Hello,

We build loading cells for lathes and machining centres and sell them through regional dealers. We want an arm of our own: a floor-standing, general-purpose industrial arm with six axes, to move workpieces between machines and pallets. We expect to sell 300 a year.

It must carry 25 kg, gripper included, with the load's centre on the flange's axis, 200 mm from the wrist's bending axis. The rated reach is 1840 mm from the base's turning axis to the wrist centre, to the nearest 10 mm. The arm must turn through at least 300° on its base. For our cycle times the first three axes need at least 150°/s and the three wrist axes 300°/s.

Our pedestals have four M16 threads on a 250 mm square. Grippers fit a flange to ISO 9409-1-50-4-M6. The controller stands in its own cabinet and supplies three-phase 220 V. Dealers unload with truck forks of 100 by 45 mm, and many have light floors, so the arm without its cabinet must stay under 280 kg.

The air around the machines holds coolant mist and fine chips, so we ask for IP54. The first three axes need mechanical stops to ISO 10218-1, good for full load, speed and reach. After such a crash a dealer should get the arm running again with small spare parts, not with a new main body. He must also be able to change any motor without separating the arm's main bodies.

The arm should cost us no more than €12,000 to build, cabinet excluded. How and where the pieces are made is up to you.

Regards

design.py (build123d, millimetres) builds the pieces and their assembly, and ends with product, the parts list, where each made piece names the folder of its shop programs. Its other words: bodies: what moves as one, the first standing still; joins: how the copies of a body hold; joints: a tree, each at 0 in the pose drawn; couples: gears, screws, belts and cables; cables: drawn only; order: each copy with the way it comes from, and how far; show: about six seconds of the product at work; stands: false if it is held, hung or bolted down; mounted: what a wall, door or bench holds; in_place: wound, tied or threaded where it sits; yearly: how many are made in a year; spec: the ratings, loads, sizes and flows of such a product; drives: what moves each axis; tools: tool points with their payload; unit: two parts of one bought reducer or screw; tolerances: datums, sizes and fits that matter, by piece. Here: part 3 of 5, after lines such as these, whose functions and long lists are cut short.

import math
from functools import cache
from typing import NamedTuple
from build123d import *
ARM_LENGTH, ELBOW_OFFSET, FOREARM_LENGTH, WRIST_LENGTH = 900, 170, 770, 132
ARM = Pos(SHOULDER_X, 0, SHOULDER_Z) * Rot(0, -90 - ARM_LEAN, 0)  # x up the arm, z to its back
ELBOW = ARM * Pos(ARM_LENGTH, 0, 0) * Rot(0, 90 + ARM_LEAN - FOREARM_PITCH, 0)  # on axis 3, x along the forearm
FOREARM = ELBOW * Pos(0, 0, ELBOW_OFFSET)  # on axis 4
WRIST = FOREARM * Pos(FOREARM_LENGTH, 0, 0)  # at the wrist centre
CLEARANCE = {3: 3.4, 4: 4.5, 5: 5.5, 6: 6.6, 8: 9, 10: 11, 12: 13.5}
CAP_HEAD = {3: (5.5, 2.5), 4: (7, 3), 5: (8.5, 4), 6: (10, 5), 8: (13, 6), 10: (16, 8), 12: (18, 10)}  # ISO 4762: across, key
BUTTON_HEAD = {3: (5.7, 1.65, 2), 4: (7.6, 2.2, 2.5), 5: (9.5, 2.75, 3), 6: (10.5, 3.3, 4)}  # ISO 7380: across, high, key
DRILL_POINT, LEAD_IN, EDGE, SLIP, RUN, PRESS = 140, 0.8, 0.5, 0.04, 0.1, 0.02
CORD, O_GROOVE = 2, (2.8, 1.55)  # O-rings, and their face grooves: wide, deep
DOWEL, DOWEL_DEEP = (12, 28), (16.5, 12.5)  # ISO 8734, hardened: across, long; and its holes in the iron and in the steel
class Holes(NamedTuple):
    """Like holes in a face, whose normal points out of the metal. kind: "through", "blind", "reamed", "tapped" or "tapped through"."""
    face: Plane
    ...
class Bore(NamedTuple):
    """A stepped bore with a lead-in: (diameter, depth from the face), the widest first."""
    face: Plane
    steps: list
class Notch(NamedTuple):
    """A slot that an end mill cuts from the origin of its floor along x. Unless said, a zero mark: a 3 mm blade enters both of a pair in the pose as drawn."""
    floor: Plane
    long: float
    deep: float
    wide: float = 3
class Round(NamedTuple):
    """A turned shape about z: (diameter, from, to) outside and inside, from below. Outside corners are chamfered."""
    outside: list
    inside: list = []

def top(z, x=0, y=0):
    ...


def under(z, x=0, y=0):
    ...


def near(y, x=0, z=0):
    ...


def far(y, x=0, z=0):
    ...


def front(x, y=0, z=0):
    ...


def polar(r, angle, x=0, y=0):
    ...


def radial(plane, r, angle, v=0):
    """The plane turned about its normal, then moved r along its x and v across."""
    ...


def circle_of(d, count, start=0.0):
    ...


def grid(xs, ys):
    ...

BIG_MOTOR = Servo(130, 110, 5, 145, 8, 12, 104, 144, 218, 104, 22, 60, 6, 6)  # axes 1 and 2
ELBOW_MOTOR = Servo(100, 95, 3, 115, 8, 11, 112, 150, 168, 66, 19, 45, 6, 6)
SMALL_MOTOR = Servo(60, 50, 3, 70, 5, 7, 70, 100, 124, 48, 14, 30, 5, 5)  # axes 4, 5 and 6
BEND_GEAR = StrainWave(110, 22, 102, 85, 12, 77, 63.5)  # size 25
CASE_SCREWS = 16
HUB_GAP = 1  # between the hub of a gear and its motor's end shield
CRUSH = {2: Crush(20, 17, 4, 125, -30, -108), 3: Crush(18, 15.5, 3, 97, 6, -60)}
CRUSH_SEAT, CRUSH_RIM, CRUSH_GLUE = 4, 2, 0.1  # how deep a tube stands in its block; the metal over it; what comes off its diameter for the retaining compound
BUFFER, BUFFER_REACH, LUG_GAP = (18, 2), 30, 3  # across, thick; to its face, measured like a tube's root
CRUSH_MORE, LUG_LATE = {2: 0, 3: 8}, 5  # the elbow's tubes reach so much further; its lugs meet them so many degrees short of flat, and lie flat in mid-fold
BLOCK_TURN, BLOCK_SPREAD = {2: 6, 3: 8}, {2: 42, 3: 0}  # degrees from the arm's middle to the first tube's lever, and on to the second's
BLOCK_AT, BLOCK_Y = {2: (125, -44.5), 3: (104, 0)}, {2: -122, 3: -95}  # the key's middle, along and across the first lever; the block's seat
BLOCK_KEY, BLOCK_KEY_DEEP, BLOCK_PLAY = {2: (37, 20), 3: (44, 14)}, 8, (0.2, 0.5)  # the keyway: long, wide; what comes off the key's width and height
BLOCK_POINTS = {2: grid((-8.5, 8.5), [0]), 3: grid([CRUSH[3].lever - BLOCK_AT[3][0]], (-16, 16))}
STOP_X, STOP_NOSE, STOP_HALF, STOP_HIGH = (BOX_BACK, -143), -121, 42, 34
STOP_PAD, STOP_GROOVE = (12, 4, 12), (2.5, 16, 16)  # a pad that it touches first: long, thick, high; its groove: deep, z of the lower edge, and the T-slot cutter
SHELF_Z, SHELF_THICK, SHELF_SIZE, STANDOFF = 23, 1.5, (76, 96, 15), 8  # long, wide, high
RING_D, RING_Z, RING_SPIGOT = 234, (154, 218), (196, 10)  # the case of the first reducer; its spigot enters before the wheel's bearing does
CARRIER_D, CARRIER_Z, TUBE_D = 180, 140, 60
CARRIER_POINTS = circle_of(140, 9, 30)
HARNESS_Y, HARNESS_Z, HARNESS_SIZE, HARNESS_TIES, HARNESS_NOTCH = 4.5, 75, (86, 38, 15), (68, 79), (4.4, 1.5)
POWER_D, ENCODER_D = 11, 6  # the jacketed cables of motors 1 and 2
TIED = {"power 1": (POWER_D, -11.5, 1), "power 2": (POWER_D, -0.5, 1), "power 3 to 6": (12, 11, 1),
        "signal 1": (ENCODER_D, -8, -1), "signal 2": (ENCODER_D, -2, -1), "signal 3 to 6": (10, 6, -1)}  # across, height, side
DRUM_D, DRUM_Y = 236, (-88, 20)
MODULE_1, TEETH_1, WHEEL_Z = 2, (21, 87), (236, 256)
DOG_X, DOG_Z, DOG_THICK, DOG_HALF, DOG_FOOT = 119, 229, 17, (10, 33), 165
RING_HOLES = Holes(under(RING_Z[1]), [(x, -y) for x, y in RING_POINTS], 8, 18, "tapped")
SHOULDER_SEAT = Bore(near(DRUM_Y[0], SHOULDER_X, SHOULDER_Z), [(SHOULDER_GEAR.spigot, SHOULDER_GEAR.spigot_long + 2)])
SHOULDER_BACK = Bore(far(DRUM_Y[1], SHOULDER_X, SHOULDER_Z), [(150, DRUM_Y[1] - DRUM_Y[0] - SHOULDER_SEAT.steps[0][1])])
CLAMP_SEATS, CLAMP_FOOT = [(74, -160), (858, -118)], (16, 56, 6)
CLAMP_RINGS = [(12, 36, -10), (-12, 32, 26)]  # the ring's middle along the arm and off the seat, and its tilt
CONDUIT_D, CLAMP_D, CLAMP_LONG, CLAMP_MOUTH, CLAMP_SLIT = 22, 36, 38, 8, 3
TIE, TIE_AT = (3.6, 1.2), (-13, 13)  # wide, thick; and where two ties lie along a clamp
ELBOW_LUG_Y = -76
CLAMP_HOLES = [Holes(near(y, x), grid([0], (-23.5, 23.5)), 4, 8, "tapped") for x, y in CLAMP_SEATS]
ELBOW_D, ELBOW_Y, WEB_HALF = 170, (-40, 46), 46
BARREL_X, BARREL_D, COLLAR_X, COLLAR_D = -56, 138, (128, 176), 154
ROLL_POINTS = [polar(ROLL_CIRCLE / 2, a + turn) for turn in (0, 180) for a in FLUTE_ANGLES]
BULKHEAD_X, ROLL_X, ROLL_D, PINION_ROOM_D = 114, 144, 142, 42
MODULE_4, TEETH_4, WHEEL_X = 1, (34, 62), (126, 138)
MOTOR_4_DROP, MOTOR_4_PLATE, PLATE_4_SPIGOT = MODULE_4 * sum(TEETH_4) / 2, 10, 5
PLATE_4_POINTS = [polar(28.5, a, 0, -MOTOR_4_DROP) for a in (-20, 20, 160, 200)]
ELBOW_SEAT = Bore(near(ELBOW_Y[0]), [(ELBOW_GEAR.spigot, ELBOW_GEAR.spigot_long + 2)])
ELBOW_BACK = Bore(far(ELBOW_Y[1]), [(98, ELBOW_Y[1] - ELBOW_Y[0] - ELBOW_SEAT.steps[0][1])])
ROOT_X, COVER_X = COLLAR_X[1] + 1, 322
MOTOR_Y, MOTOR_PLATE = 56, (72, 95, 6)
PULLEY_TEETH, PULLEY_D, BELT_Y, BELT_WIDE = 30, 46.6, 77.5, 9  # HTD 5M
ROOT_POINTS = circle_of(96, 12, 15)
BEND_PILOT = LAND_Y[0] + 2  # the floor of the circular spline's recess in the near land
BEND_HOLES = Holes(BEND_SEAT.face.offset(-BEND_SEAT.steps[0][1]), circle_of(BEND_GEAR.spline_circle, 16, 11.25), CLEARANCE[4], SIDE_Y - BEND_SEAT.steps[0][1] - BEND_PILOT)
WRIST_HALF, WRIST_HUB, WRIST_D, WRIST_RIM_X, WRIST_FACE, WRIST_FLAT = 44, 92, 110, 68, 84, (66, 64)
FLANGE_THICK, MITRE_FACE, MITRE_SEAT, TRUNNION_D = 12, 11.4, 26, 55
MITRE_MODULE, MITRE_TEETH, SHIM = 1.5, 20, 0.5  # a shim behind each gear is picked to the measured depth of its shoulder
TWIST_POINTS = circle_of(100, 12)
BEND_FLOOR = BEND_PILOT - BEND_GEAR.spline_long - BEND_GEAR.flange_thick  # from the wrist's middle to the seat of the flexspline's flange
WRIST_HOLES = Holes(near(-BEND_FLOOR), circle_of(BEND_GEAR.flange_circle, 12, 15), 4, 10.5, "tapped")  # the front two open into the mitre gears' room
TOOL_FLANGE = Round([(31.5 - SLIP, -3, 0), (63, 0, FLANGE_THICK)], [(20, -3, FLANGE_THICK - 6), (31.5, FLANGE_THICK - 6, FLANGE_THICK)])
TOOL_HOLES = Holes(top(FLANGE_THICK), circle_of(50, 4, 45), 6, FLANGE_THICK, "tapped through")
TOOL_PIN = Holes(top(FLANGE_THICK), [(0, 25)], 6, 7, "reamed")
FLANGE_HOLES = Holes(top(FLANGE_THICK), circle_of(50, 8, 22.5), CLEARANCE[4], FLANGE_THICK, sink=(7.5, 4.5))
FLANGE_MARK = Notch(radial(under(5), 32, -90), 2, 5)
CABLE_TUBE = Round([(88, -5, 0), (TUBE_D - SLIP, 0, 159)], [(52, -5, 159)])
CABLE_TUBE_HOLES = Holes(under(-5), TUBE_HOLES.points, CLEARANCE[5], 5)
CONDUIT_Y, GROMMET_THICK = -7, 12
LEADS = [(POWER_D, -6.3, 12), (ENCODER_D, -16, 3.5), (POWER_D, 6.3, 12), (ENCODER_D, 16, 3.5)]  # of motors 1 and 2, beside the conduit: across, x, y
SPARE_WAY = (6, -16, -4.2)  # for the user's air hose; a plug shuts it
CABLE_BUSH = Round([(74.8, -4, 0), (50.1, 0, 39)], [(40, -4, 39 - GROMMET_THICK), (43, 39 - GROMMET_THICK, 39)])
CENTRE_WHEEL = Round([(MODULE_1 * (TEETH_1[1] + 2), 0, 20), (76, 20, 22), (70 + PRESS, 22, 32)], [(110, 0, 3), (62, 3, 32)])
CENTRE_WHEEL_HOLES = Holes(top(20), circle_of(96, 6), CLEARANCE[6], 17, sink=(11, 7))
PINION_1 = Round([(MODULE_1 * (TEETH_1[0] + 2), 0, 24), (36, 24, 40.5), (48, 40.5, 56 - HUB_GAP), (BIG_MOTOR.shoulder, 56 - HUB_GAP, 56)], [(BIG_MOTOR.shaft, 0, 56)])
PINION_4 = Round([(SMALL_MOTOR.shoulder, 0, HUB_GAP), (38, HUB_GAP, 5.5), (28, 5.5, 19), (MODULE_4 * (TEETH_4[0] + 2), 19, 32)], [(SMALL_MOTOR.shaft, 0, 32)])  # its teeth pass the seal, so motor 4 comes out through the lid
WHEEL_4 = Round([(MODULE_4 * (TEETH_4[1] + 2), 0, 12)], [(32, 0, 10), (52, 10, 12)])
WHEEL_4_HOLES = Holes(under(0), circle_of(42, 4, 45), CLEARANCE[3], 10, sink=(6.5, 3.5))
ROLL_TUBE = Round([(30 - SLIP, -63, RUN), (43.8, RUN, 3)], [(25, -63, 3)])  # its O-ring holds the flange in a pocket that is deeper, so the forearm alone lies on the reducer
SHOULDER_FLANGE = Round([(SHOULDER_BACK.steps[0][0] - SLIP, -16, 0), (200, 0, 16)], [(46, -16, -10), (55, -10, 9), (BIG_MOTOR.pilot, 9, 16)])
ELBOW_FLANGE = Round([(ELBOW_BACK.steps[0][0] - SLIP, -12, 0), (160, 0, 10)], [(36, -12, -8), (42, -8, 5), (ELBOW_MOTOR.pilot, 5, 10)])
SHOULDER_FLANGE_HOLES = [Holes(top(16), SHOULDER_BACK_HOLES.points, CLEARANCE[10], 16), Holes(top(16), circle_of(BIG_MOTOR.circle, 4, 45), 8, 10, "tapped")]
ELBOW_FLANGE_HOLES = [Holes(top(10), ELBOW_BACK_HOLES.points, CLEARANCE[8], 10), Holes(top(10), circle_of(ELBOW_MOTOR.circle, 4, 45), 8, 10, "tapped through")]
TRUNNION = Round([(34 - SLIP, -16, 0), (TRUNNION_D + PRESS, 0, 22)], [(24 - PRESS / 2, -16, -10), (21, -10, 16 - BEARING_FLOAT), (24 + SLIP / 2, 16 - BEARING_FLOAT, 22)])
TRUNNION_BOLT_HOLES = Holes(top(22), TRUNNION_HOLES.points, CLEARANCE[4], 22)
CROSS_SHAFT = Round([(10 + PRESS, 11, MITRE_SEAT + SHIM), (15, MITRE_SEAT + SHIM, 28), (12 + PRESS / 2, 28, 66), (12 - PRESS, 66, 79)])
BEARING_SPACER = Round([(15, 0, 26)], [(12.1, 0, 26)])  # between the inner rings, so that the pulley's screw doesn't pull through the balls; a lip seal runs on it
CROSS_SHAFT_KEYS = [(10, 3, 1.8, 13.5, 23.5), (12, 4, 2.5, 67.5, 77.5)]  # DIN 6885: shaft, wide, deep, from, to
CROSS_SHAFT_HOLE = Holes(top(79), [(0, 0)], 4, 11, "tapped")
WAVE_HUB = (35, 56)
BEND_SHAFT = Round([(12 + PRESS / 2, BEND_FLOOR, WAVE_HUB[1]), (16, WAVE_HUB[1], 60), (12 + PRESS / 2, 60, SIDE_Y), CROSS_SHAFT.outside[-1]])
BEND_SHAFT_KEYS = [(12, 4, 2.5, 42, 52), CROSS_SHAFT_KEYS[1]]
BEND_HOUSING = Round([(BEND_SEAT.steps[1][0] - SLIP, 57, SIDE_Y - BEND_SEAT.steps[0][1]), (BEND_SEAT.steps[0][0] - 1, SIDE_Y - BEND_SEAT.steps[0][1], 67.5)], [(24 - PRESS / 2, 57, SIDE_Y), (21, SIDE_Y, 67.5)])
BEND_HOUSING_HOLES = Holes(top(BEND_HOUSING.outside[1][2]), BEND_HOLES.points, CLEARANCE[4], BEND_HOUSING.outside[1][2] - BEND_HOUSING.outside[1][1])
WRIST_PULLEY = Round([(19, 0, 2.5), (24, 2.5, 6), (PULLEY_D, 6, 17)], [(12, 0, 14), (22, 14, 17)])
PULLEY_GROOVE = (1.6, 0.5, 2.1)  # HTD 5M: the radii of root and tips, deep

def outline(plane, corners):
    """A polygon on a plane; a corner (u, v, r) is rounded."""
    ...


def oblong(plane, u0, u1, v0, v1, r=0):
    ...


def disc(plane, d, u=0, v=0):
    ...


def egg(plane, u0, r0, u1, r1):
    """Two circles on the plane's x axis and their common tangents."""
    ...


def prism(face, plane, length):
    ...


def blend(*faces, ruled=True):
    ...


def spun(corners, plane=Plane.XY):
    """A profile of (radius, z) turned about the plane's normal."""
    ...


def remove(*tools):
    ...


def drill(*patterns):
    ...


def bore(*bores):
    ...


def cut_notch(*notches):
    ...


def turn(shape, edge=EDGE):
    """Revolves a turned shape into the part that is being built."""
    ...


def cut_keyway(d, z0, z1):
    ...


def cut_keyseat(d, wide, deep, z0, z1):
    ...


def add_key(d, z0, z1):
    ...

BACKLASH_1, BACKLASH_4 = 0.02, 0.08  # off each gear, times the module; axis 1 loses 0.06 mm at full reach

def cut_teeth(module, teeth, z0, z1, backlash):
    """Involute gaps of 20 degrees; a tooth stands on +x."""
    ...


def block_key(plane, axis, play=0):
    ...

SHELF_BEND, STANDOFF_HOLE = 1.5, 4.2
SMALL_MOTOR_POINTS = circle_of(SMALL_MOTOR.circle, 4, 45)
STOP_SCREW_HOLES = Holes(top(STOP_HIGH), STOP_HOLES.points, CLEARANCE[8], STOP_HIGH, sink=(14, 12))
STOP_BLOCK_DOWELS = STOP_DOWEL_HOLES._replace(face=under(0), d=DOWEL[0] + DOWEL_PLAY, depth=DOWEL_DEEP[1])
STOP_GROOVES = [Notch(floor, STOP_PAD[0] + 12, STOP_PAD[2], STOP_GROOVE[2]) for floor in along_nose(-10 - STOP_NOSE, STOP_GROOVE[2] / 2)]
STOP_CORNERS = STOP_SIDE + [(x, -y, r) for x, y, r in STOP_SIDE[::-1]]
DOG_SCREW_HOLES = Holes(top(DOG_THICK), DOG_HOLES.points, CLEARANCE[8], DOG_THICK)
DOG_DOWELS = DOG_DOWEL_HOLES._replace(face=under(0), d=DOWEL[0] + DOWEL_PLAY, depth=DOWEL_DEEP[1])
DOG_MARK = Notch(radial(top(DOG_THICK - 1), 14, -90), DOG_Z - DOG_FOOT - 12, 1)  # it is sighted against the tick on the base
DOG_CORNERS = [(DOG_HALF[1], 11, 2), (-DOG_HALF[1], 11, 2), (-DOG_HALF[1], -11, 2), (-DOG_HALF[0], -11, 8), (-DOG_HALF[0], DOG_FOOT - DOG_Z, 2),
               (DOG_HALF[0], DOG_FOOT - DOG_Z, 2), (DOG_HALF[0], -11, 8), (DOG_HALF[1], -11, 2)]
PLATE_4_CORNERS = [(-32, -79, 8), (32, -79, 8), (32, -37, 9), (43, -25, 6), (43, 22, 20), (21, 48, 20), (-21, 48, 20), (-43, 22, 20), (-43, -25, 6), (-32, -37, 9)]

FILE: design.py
PLATE_4_TOP, PLATE_4_SEAL = MOTOR_4_PLATE + PLATE_4_SPIGOT, (48, 4)
PLATE_4_SEAL_Z = SMALL_MOTOR.pilot_high + 0.5 + PLATE_4_SEAL[1]
PLATE_4_BORES = [Bore(top(MOTOR_4_PLATE), [(26, MOTOR_4_PLATE)]),  # grommet; then motor, lip seal and the pinion's way
                 Bore(under(0, 0, -MOTOR_4_DROP), [(SMALL_MOTOR.pilot, SMALL_MOTOR.pilot_high + 0.5), (PLATE_4_SEAL[0], PLATE_4_SEAL_Z), (PINION_4.outside[1][0] + 0.5, PLATE_4_TOP)])]
PLATE_4_TAPPED = [Holes(top(MOTOR_4_PLATE), PLATE_4_POINTS, 5, MOTOR_4_PLATE, "tapped through"),
                  Holes(top(MOTOR_4_PLATE, 0, -MOTOR_4_DROP), SMALL_MOTOR_POINTS, 5, MOTOR_4_PLATE, "tapped through")]


def make_stop_block():
    # Cut from steel that is sold tempered to 30 HRC. The pads lie sunk, so the nose takes the dog's whole force on steel, and is the stronger of the two.
    with BuildPart() as block:
        extrude(outline(top(0), STOP_CORNERS), STOP_HIGH, dir=(0, 0, 1))
        remove(*[prism(egg(g.floor, 0, g.wide / 2, g.long, g.wide / 2), g.floor, g.deep) for g in STOP_GROOVES])
        drill(STOP_SCREW_HOLES, STOP_BLOCK_DOWELS)
    return block.part


def make_stop_dog():
    # It is tempered to 32 HRC (900 MPa), and springs back from the 19 kN that the peak of axis 1 gives at its foot.
    with BuildPart() as dog:
        extrude(outline(top(0), DOG_CORNERS), DOG_THICK, dir=(0, 0, 1))
        drill(DOG_SCREW_HOLES, DOG_DOWELS)
        cut_notch(DOG_MARK)
    return dog.part


def joint_of(axis, z):
    """A plane at that height of a buffer block, about the joint's axis."""
    return top(z, *[-c for c in BLOCK_AT[axis]])


def crush_seat(axis, side):
    """In a buffer block, for its first tube (1) or its second (-1)."""
    tube = CRUSH[axis]
    root = radial(joint_of(axis, tube.y - BLOCK_Y[axis]), tube.lever, BLOCK_SPREAD[axis] * min(side, 0), side * tube.root)
    return Bore(Plane(root.origin, root.x_dir, root.y_dir * side), [(tube.d, CRUSH_SEAT)])


# z = 0 is a block's seat, and x points away from the joint
CRUSH_SEATS = {a: [crush_seat(a, side) for side in (1, -1)] for a in CRUSH}
BLOCK_HIGH, KEY_HIGH = {a: tube.y + tube.d / 2 + CRUSH_RIM - BLOCK_Y[a] for a, tube in CRUSH.items()}, BLOCK_KEY_DEEP - BLOCK_PLAY[1]
BLOCK_MARKS = {a: Notch(radial(joint_of(a, BLOCK_HIGH[a] - 1), CRUSH[a].lever - 18, -BLOCK_SPREAD[a] / 2), 50, 1) for a in CRUSH}
beside_tube = lambda k, u: (*tuple(CRUSH_SEATS[2][k].face.from_local_coords((u, 0, 0)))[:2], 1)
BLOCK_CORNERS = [beside_tube(0, 12), beside_tube(0, -14), beside_tube(1, -14), beside_tube(1, 12), (20, -7, 4), (20, 4, 4)]  # a wedge
BLOCK_FOOT, BLOCK_FOOT_HIGH = (-22, 22, -26, 26, 8), ELBOW_LUG_Y - LUG_GAP - BLOCK_Y[3]  # at the elbow: a foot that the lugs pass over, and on it a wall with a thicker root
BLOCK_WALL = (BLOCK_FOOT[0], 15, -CRUSH[3].root, CRUSH[3].root, 1)
BLOCK_ROOT, BLOCK_ROOT_HIGH = (*BLOCK_FOOT[:2], -8, 8, 1), BLOCK_FOOT_HIGH + 5
BLOCK_SCREW_HOLES = {a: Holes(top(z), BLOCK_POINTS[a], CLEARANCE[8], z + below, sink=(14, 8.5)) for a, z, below in ((2, BLOCK_HIGH[2], KEY_HIGH), (3, BLOCK_FOOT_HIGH, 0))}
CRUSH_LONG = {a: CRUSH_SEAT + BUFFER_REACH + CRUSH_MORE[a] - BUFFER[1] - tube.root for a, tube in CRUSH.items()}
CRUSH_TUBES = {a: Round([(tube.d - CRUSH_GLUE, 0, CRUSH_LONG[a])]) for a, tube in CRUSH.items()}


def make_buffer_block():
    with BuildPart() as block:
        extrude(outline(top(0), BLOCK_CORNERS), BLOCK_HIGH[2], dir=(0, 0, 1))
        extrude(block_key(top(0), 2, BLOCK_PLAY[0]), KEY_HIGH, dir=(0, 0, -1))
        bore(*CRUSH_SEATS[2])
        drill(BLOCK_SCREW_HOLES[2])
        cut_notch(BLOCK_MARKS[2])
    return block.part


def make_elbow_buffer_block():
    # Cut from steel that is sold tempered to 30 HRC.
    with BuildPart() as block:
        extrude(oblong(top(0), *BLOCK_FOOT), BLOCK_FOOT_HIGH, dir=(0, 0, 1))
        extrude(oblong(top(0), *BLOCK_ROOT), BLOCK_ROOT_HIGH, dir=(0, 0, 1))
        extrude(oblong(top(0), *BLOCK_WALL), BLOCK_HIGH[3], dir=(0, 0, 1))
        extrude(block_key(top(0), 3, BLOCK_PLAY[0]), KEY_HIGH, dir=(0, 0, -1))
        bore(*CRUSH_SEATS[3])
        drill(BLOCK_SCREW_HOLES[3])
        cut_notch(BLOCK_MARKS[3])
    return block.part


def make_crush_tube(axis):
    """z = 0 is its open end."""
    # Turned from normalised bar, which folds without cracking.
    with BuildPart() as tube:
        turn(CRUSH_TUBES[axis])
        extrude(disc(top(0), CRUSH[axis].bore), CRUSH_LONG[axis] - CRUSH[axis].end, dir=(0, 0, 1), mode=Mode.SUBTRACT)
    return tube.part


def make_roll_motor_plate():
    with BuildPart() as plate:
        extrude(outline(top(0), PLATE_4_CORNERS), MOTOR_4_PLATE, dir=(0, 0, 1))
        r = (PINION_ROOM_D - SLIP) / 2
        add(spun([(0, 0), (r, 0), (r, PLATE_4_TOP - LEAD_IN), (r - LEAD_IN, PLATE_4_TOP), (0, PLATE_4_TOP)], top(0, 0, -MOTOR_4_DROP)))
        bore(*PLATE_4_BORES)
        drill(*PLATE_4_TAPPED)
    return plate.part


# ================================================================ turned pieces and gears
def turned(shape, *holes):
    with BuildPart() as piece:
        turn(shape)
        drill(*holes)
    return piece.part


def make_cable_tube():
    return turned(CABLE_TUBE, CABLE_TUBE_HOLES)


def make_cable_bush():
    return turned(CABLE_BUSH)


def make_roll_tube():
    return turned(ROLL_TUBE)


def make_shoulder_motor_flange():
    return turned(SHOULDER_FLANGE, *SHOULDER_FLANGE_HOLES)


def make_elbow_motor_flange():
    return turned(ELBOW_FLANGE, *ELBOW_FLANGE_HOLES)


def make_trunnion():
    return turned(TRUNNION, TRUNNION_BOLT_HOLES)


def make_bearing_spacer():
    return turned(BEARING_SPACER)


def make_tool_flange():
    with BuildPart() as flange:
        turn(TOOL_FLANGE)
        drill(TOOL_HOLES, TOOL_PIN, FLANGE_HOLES)
        cut_notch(FLANGE_MARK)
    return flange.part


def make_cross_shaft():
    with BuildPart() as shaft:
        turn(CROSS_SHAFT)
        drill(CROSS_SHAFT_HOLE)
        for key in CROSS_SHAFT_KEYS:
            cut_keyseat(*key)
    return shaft.part


def make_bend_shaft():
    with BuildPart() as shaft:
        turn(BEND_SHAFT)
        drill(CROSS_SHAFT_HOLE)
        for key in BEND_SHAFT_KEYS:
            cut_keyseat(*key)
    return shaft.part


def make_bend_housing():
    return turned(BEND_HOUSING, BEND_HOUSING_HOLES)


def make_centre_wheel():
    # Hobbed in steel that is sold tempered to 30 HRC, so no quench warps its teeth, which carry 600 MPa at most; they aren't ground
    with BuildPart() as wheel:
        turn(CENTRE_WHEEL)
        cut_teeth(MODULE_1, TEETH_1[1], *CENTRE_WHEEL.outside[0][1:], BACKLASH_1)
        drill(CENTRE_WHEEL_HOLES)
    return wheel.part


def make_turret_pinion():
    with BuildPart() as pinion:
        turn(PINION_1)
        cut_teeth(MODULE_1, TEETH_1[0], *PINION_1.outside[0][1:], BACKLASH_1)
        cut_keyway(*PINION_1.inside[0])
    return pinion.part


def make_roll_wheel():
    with BuildPart() as wheel:
        turn(WHEEL_4)
        cut_teeth(MODULE_4, TEETH_4[1], *WHEEL_4.outside[0][1:], BACKLASH_4)
        drill(WHEEL_4_HOLES)
    return wheel.part


def make_roll_pinion():
    with BuildPart() as pinion:
        turn(PINION_4)
        cut_teeth(MODULE_4, TEETH_4[0], *PINION_4.outside[-1][1:], BACKLASH_4)
        cut_keyway(*PINION_4.inside[0])
    return pinion.part


def groove_flank():
    """Of the pulley's groove on +x: where a tip's arc leaves the rim, and where it runs into the root's arc."""
    root, tip, deep = PULLEY_GROOVE
    a, b, c = PULLEY_D / 2 - deep + root, PULLEY_D / 2 - tip, root + tip
    angle = math.degrees(math.acos((a * a + b * b - c * c) / (2 * a * b)))
    x, y = polar(b, angle)
    return polar(PULLEY_D / 2, angle), (a + (x - a) * root / c, y * root / c)


def cut_grooves(z0, z1):
    """The round grooves of an HTD 5M pulley, whose tips are rounded for the roots of the belt's teeth."""
    (_, tip, deep), ((x0, y0), (x1, y1)) = PULLEY_GROOVE, groove_flank()
    with BuildSketch() as groove:
        with BuildLine():
            RadiusArc((x0, y0), (x1, y1), tip)
            ThreePointArc((x1, y1), (PULLEY_D / 2 - deep, 0), (x1, -y1))
            RadiusArc((x1, -y1), (x0, -y0), tip)
            Polyline((x0, -y0), (x0 + deep, -y0), (x0 + deep, y0), (x0, y0))
        make_face()
    with BuildSketch(top(z0)) as grooves:
        with PolarLocations(0, PULLEY_TEETH):
            add(groove.sketch)
    extrude(grooves.sketch, z1 - z0, dir=(0, 0, 1), mode=Mode.SUBTRACT)


def make_wrist_pulley():
    with BuildPart() as pulley:
        turn(WRIST_PULLEY)
        cut_grooves(*WRIST_PULLEY.outside[-1][1:])
        cut_keyway(*WRIST_PULLEY.inside[0])
    return pulley.part


# ================================================================ conduit clamps
def clamp_ring(end):
    """The middle of a clamp's ring; z runs along the conduit, and x points to the slit."""
    dx, high, tilt = CLAMP_RINGS[end]
    return Plane((dx, 0, high), (0, 1, 0), (math.cos(math.radians(tilt)), 0, math.sin(math.radians(tilt))))


def conduit_clamp(end):
    """A slit, bell-mouthed ring on a stalk, at the shoulder (0) or the elbow (1); two cable ties draw it shut on the conduit."""
    (dx, high, _), (long, wide, thick), ring = CLAMP_RINGS[end], CLAMP_FOOT, clamp_ring(end)
    r, half, inner = CLAMP_D / 2, CLAMP_LONG / 2, CONDUIT_D / 2
    with BuildPart() as clamp:
        with BuildSketch():
            RectangleRounded(long, wide, 3)
        extrude(amount=thick)
        add(blend(oblong(top(thick), -long / 2 + 1, long / 2 - 1, -15, 15, 3), oblong(top(high - 6), dx - 10, dx + 10, -13, 13, 3)))
        add(spun([(0, -half), (r, -half, 1), (r, half, 1), (0, half)], ring))
        remove(spun([(0, -half - 9), (inner + 3, -half - 9), (inner + 3, -half), (inner, -half + CLAMP_MOUTH), (inner, half - CLAMP_MOUTH), (inner + 3, half), (0, half)], ring))
        for z in TIE_AT:
            z0, z1 = z - TIE[0] / 2 - 0.2, z + TIE[0] / 2 + 0.2
            remove(spun([(r - TIE[1], z0), (r + 1, z0), (r + 1, z1), (r - TIE[1], z1)], ring))
        remove(prism(oblong(ring.offset(-half), 0, r + 1, -CLAMP_SLIT / 2, CLAMP_SLIT / 2), ring, CLAMP_LONG))
        drill(Holes(top(thick), CLAMP_HOLES[end].points, CLEARANCE[4], thick))
    return clamp.part


def make_shoulder_clamp():
    return conduit_clamp(0)


def make_elbow_clamp():
    return conduit_clamp(1)


# ================================================================ bought: screws, bearings, seals
@cache
def make_screw(standard, d, length):
    """ISO 4762 cap screw, ISO 7380 button head or ISO 4026 set screw."""
    tip = [(0, -length), (d / 2 - min(0.12 * d, 0.6), -length), (d / 2, -length + min(0.12 * d, 0.6)), (d / 2, 0)]
    if standard == "ISO4762":
        (across, key), high = CAP_HEAD[d], d
        head = [(across / 2, 0), (across / 2, 0.9 * d), (across / 2 - 0.09 * d, d), (0, d)]
    elif standard == "ISO7380":
        across, high, key = BUTTON_HEAD[d]
        head = [(across / 2, 0), (across / 2, 0.15 * high), (0.45 * across, 0.4 * high), (0.2 * across + 0.3, high), (0, high)]
    else:
        high, key, head = 0, d / 2, [(0, 0)]
    with BuildPart() as screw:
        revolve(outline(Plane.XZ, tip + head), Axis.Z)
        with BuildSketch(top(high)):
            RegularPolygon(key / 2, 6, major_radius=False)
        extrude(amount=-0.55 * (high or d), mode=Mode.SUBTRACT)
    return screw.part


def plain(outside, inside=(), holes=(), edge=0):
    with BuildPart() as piece:
        turn(Round(outside, list(inside)), edge)
        drill(*holes)
    return piece.part


@cache
def make_bearing_ring(bore_d, outside, wide, outer):
    """A sealed ball bearing's inner ring, or its outer ring with the balls and the seals, which lie a little deeper."""
    groove, split, race = (bore_d + k * (outside - bore_d) for k in (0.2, 0.3, 0.7))
    z0, z1 = wide / 3, 2 * wide / 3
    if outer:
        return plain([(outside, 0, wide)], [(race, 0, 0.4), (split + RUN, 0.4, z0 + RUN / 2), (groove + RUN, z0 + RUN / 2, z1 - RUN / 2), (split + RUN, z1 - RUN / 2, wide - 0.4), (race, wide - 0.4, wide)])
    return plain([(split, 0, z0), (groove, z0, z1), (split, z1, wide)], [(bore_d, 0, wide)])


def make_lip_seal(shaft, outside, wide):
    """Its lip is drawn into the shaft that it presses on, and its rubber rim into the bore."""
    r, rim, k = shaft / 2, outside / 2 + 0.125, min(1, (outside - shaft) / 12)
    with BuildPart() as seal:
        revolve(outline(Plane.XZ, [(rim, 0), (rim, wide), (r + k, wide), (r + k, wide / 2), (r - 0.2, 1.5 * k), (r + 0.8 * k, 0), (r + 2.5 * k, 0), (r + 2.5 * k, wide - 2 * k),
                                   (rim - 2 * k, wide - 2 * k), (rim - 2 * k, 0)]), Axis.Z)
    return seal.part


O_RINGS = {"Turret": 200, "Shoulder": 186, "Elbow": 130, "Carrier": 116, "Tube": TUBE_D, "Shoulder flange": SHOULDER_BACK.steps[0][0], "Elbow flange": ELBOW_BACK.steps[0][0],
           "Roll": ROLL_D - 3, "Roll plate": PINION_ROOM_D, "Roll tube": 34}


def make_o_ring(name):
    with BuildPart() as ring:
        Torus((O_RINGS[name] + CORD) / 2, CORD / 2)
    return ring.part


def cut_o_groove(name, z0):
    r, (wide, deep) = (O_RINGS[name] + CORD) / 2, O_GROOVE
    revolve(oblong(Plane.XZ, r - wide / 2, r + wide / 2, z0, z0 + deep), Axis.Z, mode=Mode.SUBTRACT)


def make_key(wide, long):
    """DIN 6885 A."""
    with BuildPart() as key:
        with BuildSketch():
            SlotOverall(long, wide, rotation=90)
        extrude(amount=wide)
    return key.part


LUG_THICK, LUG_LONG = 1, 17  # the earth lug


def make_buffer():
    with BuildPart() as buffer:
        extrude(disc(top(0), BUFFER[0]), BUFFER[1], dir=(0, 0, 1))
    return buffer.part


def make_stop_pad():
    with BuildPart() as strip:
        Box(*STOP_PAD, align=(Align.MIN, Align.CENTER, Align.MIN))
    return strip.part


def make_dowel():
    """z = 0 is the joint face."""
    proud = DOWEL_DEEP[1] - 0.5
    return plain([(DOWEL[0] + PRESS / 2, proud - DOWEL[1], proud)], edge=LEAD_IN)


def make_cable_tie():
    """Pulled tight round a clamp, with its tail cut off."""
    (wide, thick), r = TIE, CLAMP_D / 2
    with BuildPart() as tie:
        turn(Round([(CLAMP_D, -wide / 2, wide / 2)], [(CLAMP_D - 2 * thick, -wide / 2, wide / 2)]), 0)
        extrude(oblong(top(-wide / 2), r - thick / 2, r + 3, -3, 3, 0.5), wide, dir=(0, 0, 1))
    return tie.part


def tied_at(lead):
    """Where a lead lies on the harness bracket: y, z."""
    d, y, side = TIED[lead]
    return y, SHELF_THICK / 2 + side * (SHELF_THICK + d) / 2


def make_harness_tie():
    """Pulled tight round the bracket and six leads."""
    (wide, thick), half, t = TIE, HARNESS_SIZE[1] / 2 - HARNESS_NOTCH[1], SHELF_THICK
    inside = [(half, -2, 1.5), (half, t + 12.1, 5.9), (0, t + 12.1), (-half, t + 10.9, 5.4), (-half, -2, 1.5), (-10, -6.1, 2), (4, -10.2, 2), (10, -10.2, 2)]
    with BuildPart() as tie:
        with BuildSketch(front(-wide / 2)):
            add(outline(top(0), inside))
            offset(amount=thick)
            with Locations((0, t + 12.5)):
                Rectangle(6, 4, align=(Align.CENTER, Align.MIN))
            add(outline(top(0), inside), mode=Mode.SUBTRACT)
        extrude(amount=wide)
    return tie.part


WRIST_LEADS = [(4.5, 1, 1), (4, -1, 1), (4.5, 1, -1), (4, -1, -1)]  # power and encoder of motors 5 and 6: across, and on which sides of the bundle's middle
TIE_LOOP = 9


def make_wrist_tie():
    """Pulled tight through the bracket's slots and round four leads; z = 0 is the blade's underside."""
    (wide, thick), half, t = TIE, TIE_LOOP / 2, SHELF_THICK
    inside = oblong(top(0), -half, half, -TIE_LOOP, t)
    with BuildPart() as tie:
        with BuildSketch(near(wide / 2)):
            add(oblong(top(0), -half - thick, half + thick, -TIE_LOOP - thick, t + thick, thick))
            with Locations((0, t)):
                Rectangle(6, 4, align=(Align.CENTER, Align.MIN))
            add(inside, mode=Mode.SUBTRACT)
        extrude(amount=wide)
    return tie.part


def make_earth_lug():
    """A ring terminal for M5; its barrel points to +x."""
    with BuildPart() as lug:
        with BuildSketch():
            Circle(5)
            with Locations((7, 0)):
                Rectangle(10, 5)
            Circle(5.3 / 2, mode=Mode.SUBTRACT)
        extrude(amount=LUG_THICK)
        extrude(disc(front(8, 0, 2.6), 5), LUG_LONG - 8, dir=(1, 0, 0))
    return lug.part


def make_grease_plug():
    with BuildPart() as plug:
        revolve(outline(Plane.XZ, [(0, -10), (8, -10), (8, 0), (13, 0), (13, 7, 1.5), (9.5, 7), (9.5, 6), (8, 6), (8, 7), (0, 7)]), Axis.Z)
        with BuildSketch(top(7)):
            RegularPolygon(3, 6, major_radius=False)
        extrude(amount=-6, mode=Mode.SUBTRACT)
    return plug.part


GLAND_LEADS = [(8, 4), (ENCODER_D, -5)]  # of motor 3: across, and off the gland's middle along the forearm


def make_gland(thread, across, long, bore_d, leads):
    """With its seal, as it is squeezed on the leads."""
    with BuildPart() as gland:
        revolve(outline(Plane.XZ, [(bore_d / 2, -9), (thread / 2, -9), (thread / 2, 0), (0.45 * across, 0), (0.45 * across, 0.75 * long, 0.15 * long), (bore_d / 2 + 3, long), (bore_d / 2, long)]), Axis.Z)
        for z0, z1, size in ((0, 0.2, 1), (0.3, 0.58, 0.94)):
            with BuildSketch(top(z0 * long)):
                RegularPolygon(size * across / 2, 6, major_radius=False, rotation=15)
                Circle(0.44 * across, mode=Mode.SUBTRACT)
            extrude(amount=(z1 - z0) * long)
        with BuildSketch(top(0.65 * long)):
            Circle(bore_d / 2 + 1)
            for d, x in leads:
                with Locations((x, 0)):
                    Circle(d / 2, mode=Mode.SUBTRACT)
        extrude(amount=0.3 * long)
    return gland.part

def make_grommet():
    """Seals the top of the cable tube and grips the harness there; it is drawn into the bush that it presses on."""
    with BuildPart() as grommet:
        with BuildSketch():
            Circle(CABLE_BUSH.inside[-1][0] / 2 + 0.5)
            for d, x, y in [(CONDUIT_D, 0, CONDUIT_Y), *LEADS, SPARE_WAY]:
                with Locations((x, y)):
                    Circle(d / 2, mode=Mode.SUBTRACT)
        extrude(amount=-GROMMET_THICK)
    return grommet.part


def make_blanking_plug():
    """It is drawn into the grommet that it presses on."""
    return plain([(SPARE_WAY[0] + 0.3, -GROMMET_THICK, 0), (8, 0, 14)], edge=EDGE)


WRIST_GROMMET_PITCH = 4


def make_wrist_grommet():
    """Holds the wrist motors' leads on axis 4, behind the tube; it is drawn into the plate that it presses on."""
    with BuildPart() as grommet:
        with BuildSketch():
            Circle(PLATE_4_BORES[0].steps[0][0] / 2 + 0.5)
            for d, y, z in WRIST_LEADS:
                with Locations((y * WRIST_GROMMET_PITCH, z * WRIST_GROMMET_PITCH)):
                    Circle(d / 2, mode=Mode.SUBTRACT)
        extrude(amount=MOTOR_4_PLATE)
    return grommet.part


def make_standoff():
    return plain([(STANDOFF_HOLE, 0, STANDOFF)], [(3, 0, STANDOFF)])


# ================================================================ bought: heavy connectors, size 16 B
# Power and signal differ in insert and gender, and two coding pins keep each hood off the other socket
CODING, CODING_PIN = {"power": grid((-13.5, 13.5), [38.75]), "signal": grid([13.5], (-38.75, 38.75))}, (4, 8)


def make_base_socket(kind):
    with BuildPart() as socket:
        extrude(oblong(top(0), -21.5, 21.5, -56.5, 56.5, 4), 4, dir=(0, 0, 1))
        extrude(oblong(top(4), -21.5, 21.5, -46.5, 46.5, 5), 25, dir=(0, 0, 1))
        extrude(oblong(top(-16), -17, 17, -40.5, 40.5, 2), 16, dir=(0, 0, 1))
        with BuildSketch(top(29)):
            with Locations(*CODING[kind]):
                Circle(CODING_PIN[0] / 2)
        extrude(amount=CODING_PIN[1])
        drill(Holes(top(4), grid((-16, 16), (-51.5, 51.5)), CLEARANCE[4], 4))
    return socket.part


def make_hood(kind):
    """With its two latch levers."""
    with BuildPart() as hood:
        extrude(outline(front(-21.5), [(-46.5, 29), (46.5, 29), (46.5, 62), (38, 100, 4), (-38, 100, 4), (-46.5, 62)]), 43, dir=(1, 0, 0))
        for x in (-21.5, 20.5):
            extrude(outline(front(x), [(-34, 66, 3), (34, 66, 3), (30, 93, 3), (-30, 93, 3)]), 1, dir=(1, 0, 0), mode=Mode.SUBTRACT)
        for s in (-1, 1):
            for x in (-24, 21.5):
                extrude(outline(front(x), [(s * 18, 12, 5), (s * 34, 14), (s * 48, 20), (s * 48, 32), (s * 36, 34), (s * 34, 48, 4), (s * 22, 48, 4), (s * 22, 28)]), 2.5, dir=(1, 0, 0))
            extrude(oblong(top(20), -24, 24, *sorted((s * 46.5, s * 48))), 12, dir=(0, 0, 1))
            extrude(outline(front(-11), [(s * 47, 24), (s * 47, 30), (s * 56, 27), (s * 70, 22, 1), (s * 69, 18, 1), (s * 55, 22)]), 22, dir=(1, 0, 0))
            add(spun([(0, -27), (3.5, -27), (3.5, 27), (0, 27)], front(0, s * 28, 41)))
        drill(Holes(under(29), [(u, -v) for u, v in CODING[kind]], CODING_PIN[0] + 2 * RUN, CODING_PIN[1]))
    return hood.part


# ================================================================ bought: servo motors; z = 0 is the face, the shaft points to +z and the plugs to +y
def motor_section(m, z, shrink=0):
    """The square frame, with its corners cleared for the screws."""
    half = m.side / 2 - shrink
    notch = m.circle / 2 / math.sqrt(2) - CAP_HEAD[m.screw][0] / 2 - 1
    corner = [(half, notch, 1), (notch, notch, 0.06 * m.side), (notch, half, 1)]
    turns = [lambda x, y: (x, y), lambda x, y: (-y, x), lambda x, y: (-x, -y), lambda x, y: (y, -x)]
    return outline(top(z), [(*f(x, y), r) for f in turns for x, y, r in corner])


def sockets(m):
    """Power and encoder: z of the middle, the height of the seat above the axis, the plug's diameter and its length."""
    if m is BIG_MOTOR:
        return [(-m.brake + 18, m.side / 2 + 16, 32, 32), (-m.brake - 36, m.cap / 2 + 12, 24, 22)]
    size = 0.1 * m.side + 8
    return [(-m.stator + size, m.side / 2 + 2, size, 11), (-m.brake + size * 0.7, m.side / 2 + 2, size - 3, 9)]


def add_socket(m, k):
    z, seat, d, _ = sockets(m)[k]
    extrude(oblong(far(m.cap / 2 - 8 if m is BIG_MOTOR and k else m.side / 2 - 3, 0, z), -d / 2 - 2, d / 2 + 2, -d / 2 - 1, d / 2 + 1, 2),
            seat - (m.cap / 2 - 8 if m is BIG_MOTOR and k else m.side / 2 - 3), dir=(0, 1, 0))
    if m is BIG_MOTOR:
        add_heads(far(seat, 0, z), grid((1.5 - d / 2, d / 2 - 1.5), (1.5 - d / 2, d / 2 - 1.5)), 4.5, 2)


def add_heads(plane, points, across, high):
    """Heads of the socket screws that hold a bought unit together."""
    with BuildSketch(plane) as heads:
        with Locations(*points):
            Circle(across / 2)
            RegularPolygon(across / 4, 6, mode=Mode.SUBTRACT)
    extrude(heads.sketch, high)


@cache
def make_motor_stator(m):
    half, journal = m.side / 2, m.shoulder + RUN
    with BuildPart() as stator:
        with BuildSketch(top(-m.flange)):
            RectangleRounded(m.side, m.side, 0.09 * m.side)
            with Locations(*circle_of(m.circle, 4, 45)):
                Circle(CLEARANCE[m.screw] / 2, mode=Mode.SUBTRACT)
        extrude(amount=m.flange)
        extrude(disc(top(0), m.pilot - SLIP), m.pilot_high, dir=(0, 0, 1))
        extrude(motor_section(m, -m.stator), m.stator - m.flange, dir=(0, 0, 1))
        if m is BIG_MOTOR:  # a window in each side shows the round stator
            for angle in (0, 90, 180, 270):
                remove((prism(oblong(top(-m.stator + 4), half - 14, half + 1, -30, 30), top(0), m.stator - m.flange - 14) - prism(disc(top(-m.stator), m.side - 6), top(0), m.stator)).rotate(Axis.Z, angle))
        elif m is ELBOW_MOTOR:
            cut_ribs(m, -m.stator, -m.flange - 4)
        if m is not BIG_MOTOR:
            add_socket(m, 0)
        turn_room = [(0, -m.stator), (journal / 2, -m.stator), (journal / 2, -m.stator + 8), (0.28 * m.side + 0.5, -m.stator + 8), (0.28 * m.side + 0.5, -m.flange - 6),
                     (journal / 2, -m.flange - 6), (journal / 2, m.pilot_high), (0, m.pilot_high)]
        remove(spun(turn_room))
    return stator.part


def cut_ribs(m, z0, z1):
    for angle in (0, 90, 180, 270):
        remove(*[prism(oblong(top(z0), m.side / 2 - 3, m.side / 2 + 1, v - 1.5, v + 1.5), top(0), z1 - z0).rotate(Axis.Z, angle) for v in (-28, -21, 21, 28)])


@cache
def make_motor_brake(m):
    with BuildPart() as brake:
        extrude(motor_section(m, -m.brake), m.brake - m.stator, dir=(0, 0, 1))
        if m is ELBOW_MOTOR:
            cut_ribs(m, -m.brake, -m.stator)
        elif m is BIG_MOTOR:  # the tie screws, on both sides of each corner
            add_heads(under(-m.brake), [polar(m.side / 2, a + s * 28) for a in (0, 90, 180, 270) for s in (1, -1)], CAP_HEAD[6][0], 6)
        add_socket(m, 0 if m is BIG_MOTOR else 1)
        hub, lining, middle = m.shaft / 2 + 0.5, 0.33 * m.side + 1, -(m.brake + m.stator) / 2
        remove(spun([(0, -m.brake), (hub, -m.brake), (hub, middle - 2.2), (lining, middle - 2.2), (lining, middle + 2.2), (hub, middle + 2.2), (hub, -m.stator), (0, -m.stator)]))
    return brake.part


@cache
def make_motor_encoder(m):
    with BuildPart() as encoder:
        revolve(outline(Plane.XZ, [(0, -m.encoder), (m.cap / 2, -m.encoder, 0.07 * m.cap), (m.cap / 2, -m.brake), (m.cap / 2 - 4, -m.brake), (m.cap / 2 - 4, -m.brake - 13), (0, -m.brake - 13)]), Axis.Z)
        if m is BIG_MOTOR:
            with BuildSketch(top(-m.encoder + 8)):
                with PolarLocations(m.cap / 2, 36, 5):
                    Rectangle(6, 4)
            extrude(amount=22, mode=Mode.SUBTRACT)
            add_socket(m, 1)
        elif m is ELBOW_MOTOR:  # its round end shield
            turn(Round([(m.side - 2, -m.brake - 12, -m.brake)], [(m.cap - 8, -m.brake - 12, -m.brake)]), 0)
    return encoder.part


@cache
def make_motor_rotor(m):
    """Shaft with its key, magnets, brake disc and code disc."""
    middle = -(m.brake + m.stator) / 2
    with BuildPart() as rotor:
        turn(Round([(0.5 * m.cap, -m.brake - 8, -m.brake - 6), (m.shaft, -m.brake - 6, middle - 2), (0.66 * m.side, middle - 2, middle + 2), (m.shaft, middle + 2, -m.stator),
                    (m.shoulder, -m.stator, -m.stator + 8 + RUN), (0.56 * m.side, -m.stator + 8 + RUN, -m.flange - 6 - RUN), (m.shoulder, -m.flange - 6 - RUN, m.pilot_high),
                    (m.shaft, m.pilot_high, m.shaft_long)]), 0)
        add_key(m.shaft, m.pilot_high + 3, m.shaft_long - 3)
        drill(*rotor_holes(m))
    return rotor.part


def rotor_holes(m):
    return [Holes(top(m.shaft_long), [(0, 0)], m.end_screw, 15, "tapped")] if m.end_screw else []


@cache
def make_motor_plug(m, k):
    """A round, stepped plug, along z from its seat."""
    _, _, d, long = sockets(m)[k]
    return plain([(d, 0, 0.35 * long), (d - 4, 0.35 * long, 0.5 * long), (d - 1, 0.5 * long, long)], edge=0.5)


# ================================================================ bought: reducers, drawn without teeth, rollers and bearings
RING_SCREW_HOLES = Holes(under(RING_Z[0]), RING_HOLES.points, CLEARANCE[8], RING_Z[1] - RING_Z[0])
CARRIER_TAPPED = Holes(under(CARRIER_Z), [(x, -y) for x, y in CARRIER_POINTS], 12, 22, "tapped")
SUN_TAPPED = Holes(top(WHEEL_Z[0] + 3), CENTRE_WHEEL_HOLES.points, 6, 12, "tapped")


def make_turret_reducer_case():
    (z0, z1), d = RING_Z, CARRIER_D + RUN
    with BuildPart() as case:
        turn(Round([(RING_D, z0, z1), (RING_SPIGOT[0] - SLIP, z1, z1 + RING_SPIGOT[1])], [(d, z0, 172), (d - 12, 172, 196), (d, 196, z1 + RING_SPIGOT[1])]))
        cut_o_groove("Turret", z1 - O_GROOVE[1])
        drill(RING_SCREW_HOLES)
    return case.part


def make_turret_reducer_carrier():
    d = CARRIER_D
    return plain([(d - SLIP, CARRIER_Z, 172 - RUN), (d - 12, 172 - RUN, 196 + RUN), (d, 196 + RUN, 214)],
                 [(62, CARRIER_Z, 190), (92, 190, 200), (84 + RUN, 200, 214)], [CARRIER_TAPPED], EDGE)


def make_turret_reducer_sun():
    return plain([(91, 190 + RUN, 200 - RUN), (84, 200 - RUN, 223), (110, 223, WHEEL_Z[0] + 3)], [(62, 190 + RUN, WHEEL_Z[0] + 3)], [SUN_TAPPED], EDGE)


def case_holes(g):
    return Holes(top(g.flange_thick), circle_of(g.case_circle, CASE_SCREWS, 11.25), CLEARANCE[g.case_screw], g.flange_thick)


def bolt_holes(g):
    rear = -g.spigot_long + 2
    return Holes(under(rear), circle_of(g.bolt_circle, g.bolts), CLEARANCE[g.bolt], g.output - rear, sink=(CAP_HEAD[g.bolt][0] + 1, g.bolt_seat - rear))


def make_reducer_case(g, name):
    d = g.carrier + RUN
    with BuildPart() as case:
        turn(Round([(g.spigot - SLIP, -g.spigot_long, 0), (g.flange, 0, g.flange_thick), (g.spigot - 6, g.flange_thick, g.output - 4)],
                   [(d, -g.spigot_long, -20), (d - 8, -20, 4), (d, 4, g.output - 4)]))
        cut_o_groove(name, 0)
        drill(case_holes(g))
    return case.part


def make_reducer_carrier(g):
    rear = -g.spigot_long + 2
    with BuildPart() as carrier:
        turn(Round([(g.carrier, rear, -20 - RUN), (g.carrier - 8, -20 - RUN, 4 + RUN), (g.carrier - SLIP, 4 + RUN, g.output)]))
        drill(bolt_holes(g), Holes(top(g.output), circle_of(g.crank_circle, 3), g.crank, g.output - rear))
        extrude(disc(top(rear), g.gear - 7), -rear, dir=(0, 0, 1), mode=Mode.SUBTRACT)
    return carrier.part


def make_input_gear(g, m, reach):
    """z = 0 is the motor's face, so far from the case's seat. The floor of its bore lies on the shaft's end."""
    rear, hub, end, wall = m.pilot_high + HUB_GAP, m.shaft_long + 9, reach - 4, m.shaft_long
    with BuildPart() as gear:
        turn(Round([(g.gear, rear, hub), (g.gear - 8, hub, end)], [(m.shaft, rear, wall), (CLEARANCE[6], wall, hub), (12, hub, end)]))
        cut_keyway(m.shaft, rear, wall)
    return gear.part


ROLL_TAPPED = Holes(under(ROLL_X), [(y, -z) for y, z in ROLL_POINTS], 6, 16, "tapped")
ROLL_BOLT_HOLES = Holes(under(ROLL_X + 2), ROOT_POINTS, CLEARANCE[6], ROOT_X - ROLL_X, sink=(11, 7))
ROLL_INPUT_TAPPED = Holes(under(WHEEL_X[1] - 2), WHEEL_4_HOLES.points, 3, 8, "tapped")


def make_roll_reducer_ring():
    end, rebate = COLLAR_X[1] - 0.5, ROLL_X + O_GROOVE[0]
    return plain([(ROLL_D - 2 * O_GROOVE[1], ROLL_X, rebate), (ROLL_D - SLIP, rebate, end)], [(114 + RUN, ROLL_X, 163), (120, 163, 171), (114 + RUN, 171, end)], [ROLL_TAPPED], EDGE)


def make_roll_reducer_output():
    with BuildPart() as output:
        turn(Round([(114, ROLL_X + 2, 163 + RUN), (120 - RUN, 163 + RUN, 171 - RUN), (114, 171 - RUN, ROOT_X - 1), (112 - SLIP, ROOT_X - 1, ROOT_X + 2)],
                   [(54 + RUN, ROLL_X + 2, 152), (70 + RUN, 152, 170), (31, 170, ROOT_X + 2)]), 0)
        cut_o_groove("Roll tube", ROOT_X + 2 - O_GROOVE[1])
        drill(ROLL_BOLT_HOLES)
    return output.part


def make_roll_wave_generator():
    return plain([(52, WHEEL_X[1] - 2, ROLL_X + 2), (54, ROLL_X + 2, 152 + RUN), (70, 152 + RUN, 170 - RUN)], [(32, WHEEL_X[1] - 2, 170 - RUN)], [ROLL_INPUT_TAPPED])


# Axis 5, z from the wrist's middle. Both sets of screws lie outside the mesh: the flange's on the wrist, the circular spline's on the cheek.
BEND_FLANGE_TOP, FLEXSPLINE_BORE, BEND_RACE = BEND_FLOOR + BEND_GEAR.flange_thick, BEND_GEAR.mesh - 2, (86, 94, 30, 38)  # the rollers' track: inside, outside, from, to
BEND_BOLT_HOLES = Holes(top(BEND_FLANGE_TOP), WRIST_HOLES.points, CLEARANCE[4], BEND_GEAR.flange_thick)
BEND_RING_TAPPED = Holes(top(BEND_PILOT), BEND_HOLES.points, 4, 10, "tapped")


def make_bend_reducer_ring():
    """The circular spline, on the inner ring of the crossed-roller bearing."""
    g, (d0, d1, z0, z1), low = BEND_GEAR, BEND_RACE, BEND_FLOOR + 4
    return plain([(d0 - RUN, low, z0 + RUN), (d1 - RUN, z0 + RUN, z1 - RUN), (d0 - RUN, z1 - RUN, BEND_FLANGE_TOP), (g.spline - SLIP, BEND_FLANGE_TOP, BEND_PILOT)],
                 [(g.mesh + 4, low, BEND_FLANGE_TOP), (g.mesh + RUN, BEND_FLANGE_TOP, BEND_PILOT)], [BEND_RING_TAPPED], EDGE)


def make_bend_reducer_output():
    """The flexspline, whose flange lies on the outer ring of the crossed-roller bearing."""
    g, (d0, d1, z0, z1), brim, end = BEND_GEAR, BEND_RACE, BEND_FLOOR + 3, BEND_PILOT - 1
    with BuildPart() as output:
        turn(Round([(g.flange - SLIP, BEND_FLOOR, BEND_FLANGE_TOP)], [(FLEXSPLINE_BORE, BEND_FLOOR, brim), (d0, brim, z0), (d1, z0, z1), (d0, z1, BEND_FLANGE_TOP)]), 0)
        turn(Round([(g.mesh, brim, end)], [(FLEXSPLINE_BORE, brim, end)]), 0)
        drill(BEND_BOLT_HOLES)
    return output.part


def make_bend_wave_generator():
    (z0, z1), cam = WAVE_HUB, (BEND_FLANGE_TOP + 2, BEND_PILOT - 1)
    with BuildPart() as generator:
        turn(Round([(26, z0, cam[0]), (FLEXSPLINE_BORE - RUN, *cam), (26, cam[1], z1)], [(12, z0, z1)]))
        cut_keyway(12, z0, z1)
    return generator.part


FLANGE_X, TWIST_RING_X, TWIST_ROOM = WRIST_LENGTH - FLANGE_THICK, (119, 122), (76, 102, 116)  # the ring's screws leave 6 mm of the flange's rim free
TWIST_CASE_HOLES = Holes(top(WRIST_FACE + 8), TWIST_POINTS, CLEARANCE[5], 8)
TWIST_CASE_TAPPED = Holes(top(TWIST_RING_X[0]), circle_of(79, 16), 4, 9, "tapped")
TWIST_RING_HOLES = Holes(top(TWIST_RING_X[1]), TWIST_CASE_TAPPED.points, CLEARANCE[4], TWIST_RING_X[1] - TWIST_RING_X[0])
TWIST_TAPPED = Holes(top(FLANGE_X), FLANGE_HOLES.points, 4, 10, "tapped")
TWIST_SHAFT_END = 12  # short of the mitre gear's face, so that the end screw clamps the gear
TWIST_SHAFT_HOLE = Holes(under(TWIST_SHAFT_END), [(0, 0)], 4, 10, "tapped")


def make_twist_reducer_case():
    (x0, x1, x2), rear = TWIST_ROOM, WRIST_FACE - 22
    return plain([(80 - SLIP, rear, WRIST_FACE), (WRIST_D, WRIST_FACE, WRIST_FACE + 8), (91, WRIST_FACE + 8, TWIST_RING_X[0])],
                 [(15 + RUN, rear, x0), (56 + RUN, x0, x1), (70 + RUN, x1, x2), (64 + RUN, x2, TWIST_RING_X[0])], [TWIST_CASE_HOLES, TWIST_CASE_TAPPED], EDGE)


def make_twist_bearing_ring():
    with BuildPart() as ring:
        turn(Round([(90, *TWIST_RING_X)], [(64 + RUN, *TWIST_RING_X)]))
        drill(TWIST_RING_HOLES)
        cut_notch(Notch(radial(top(TWIST_RING_X[1] - 1), 32, 90), 2, 1))
    return ring.part


def make_twist_reducer_output():
    _, x1, x2 = TWIST_ROOM
    return plain([(70, x1 + RUN, x2 - RUN), (64, x2 - RUN, FLANGE_X)], holes=[TWIST_TAPPED, Holes(top(FLANGE_X), [(0, 0)], 31.5, 3.5)])


def make_twist_wave_generator():
    # The mitre gear slides on over its key, and an end screw draws it against its shim: no press force passes the reducer's bearings
    with BuildPart() as shaft:
        turn(Round([(10 - PRESS, TWIST_SHAFT_END, MITRE_SEAT + SHIM), (15, MITRE_SEAT + SHIM, TWIST_ROOM[0] + RUN), (56, TWIST_ROOM[0] + RUN, TWIST_ROOM[1] - RUN)]))
        drill(TWIST_SHAFT_HOLE)
        cut_keyseat(*CROSS_SHAFT_KEYS[0])
    return shaft.part


# ================================================================ bought: mitre gears, pulleys, belts
@cache
def make_mitre_gear():
    """The cone's apex is the origin."""
    m, r, inner = MITRE_MODULE, MITRE_MODULE * MITRE_TEETH / 2, 0.7
    k = math.sqrt(0.5)
    at = lambda share, rise: (share * (r + rise * k), share * (r - rise * k))  # radius, z: so far above the pitch cone
    with BuildPart() as gear:
        revolve(outline(Plane.XZ, [(5, MITRE_FACE), (at(inner, -1.2 * m)[0], MITRE_FACE), at(1, -1.2 * m), at(1, -2.2 * m), (11, 17.6), (11, MITRE_SEAT), (5, MITRE_SEAT)]), Axis.Z)
        flank = [(-1.3 * m, 0.98 * m), (-0.5 * m, 0.87 * m), (0, 0.73 * m), (0.5 * m, 0.54 * m), (0.95 * m, 0.3 * m)]  # rise, half the thickness
        tooth = lambda share: Face(Wire.make_polygon([(at(share, h)[0], s * w * share, at(share, h)[1]) for s in (1, -1) for h, w in flank[::s]]))
        one = blend(tooth(inner + 0.01), tooth(0.99))
        add([one.rotate(Axis.Z, 360 * n / MITRE_TEETH) for n in range(MITRE_TEETH)])
        cut_keyway(10, 5, MITRE_SEAT)
    return gear.part


MOTOR_PULLEY_HOLE = Holes(front(13, 0, 11.5), [(0, 0)], 4, 4.5, "tapped through")


@cache
def make_motor_pulley():
    """In its motor's coordinates."""
    z0, z1 = BELT_Y - MOTOR_Y - 5, BELT_Y - MOTOR_Y + 5
    with BuildPart() as pulley:
        turn(Round([(26, 8, z0 - 1.5), (54, z0 - 1.5, z0), (PULLEY_D, z0, z1), (54, z1, z1 + 1.5)], [(SMALL_MOTOR.shaft, 8, z1 + 1.5)]), 0)
        cut_grooves(z0, z1)
        cut_keyway(SMALL_MOTOR.shaft, 8, z1 + 1.5)
        drill(MOTOR_PULLEY_HOLE)
    return pulley.part


def make_belt(span):
    # From the wrist's axis back to the motor; the teeth that sit in the pulleys are left off
    with BuildPart() as belt:
        with BuildSketch(top(-BELT_WIDE / 2)):
            with Locations((-span / 2, 0)):
                SlotCenterToCenter(span, PULLEY_D + 3.5)
                SlotCenterToCenter(span, PULLEY_D, mode=Mode.SUBTRACT)
            with Locations(*grid(range(-span + 15, -14, 5), (-PULLEY_D / 2 + 0.4, PULLEY_D / 2 - 0.4))):
                Circle(1.5)
        extrude(amount=BELT_WIDE)
    return belt.part


# ================================================================ where everything sits
def at(plane, frame=Location(), turn=0):
    return frame * plane.location * Rot(0, 0, turn)


def seats(holes, frame=Location(), lift=0):
    """The places of the screws of a hole pattern: on the counterbore's floor, or so far above the face."""
    return [at(holes.face, frame) * Pos(u, v, lift - (holes.sink[1] if holes.sink else 0)) for u, v in holes.points]


SHOULDER_REDUCER, ELBOW_REDUCER = at(SHOULDER_SEAT.face), at(ELBOW_SEAT.face, ELBOW)
SHOULDER_CARRIER, ELBOW_CARRIER = at(near(DRUM_Y[0]), ARM), at(near(ELBOW_Y[0], ARM_LENGTH), ARM)
SHOULDER_LID, ELBOW_LID = at(SHOULDER_BACK.face), at(ELBOW_BACK.face, ELBOW)
ROLL, BEND, TWIST = at(front(0), FOREARM), at(near(0), WRIST), at(front(0), WRIST)
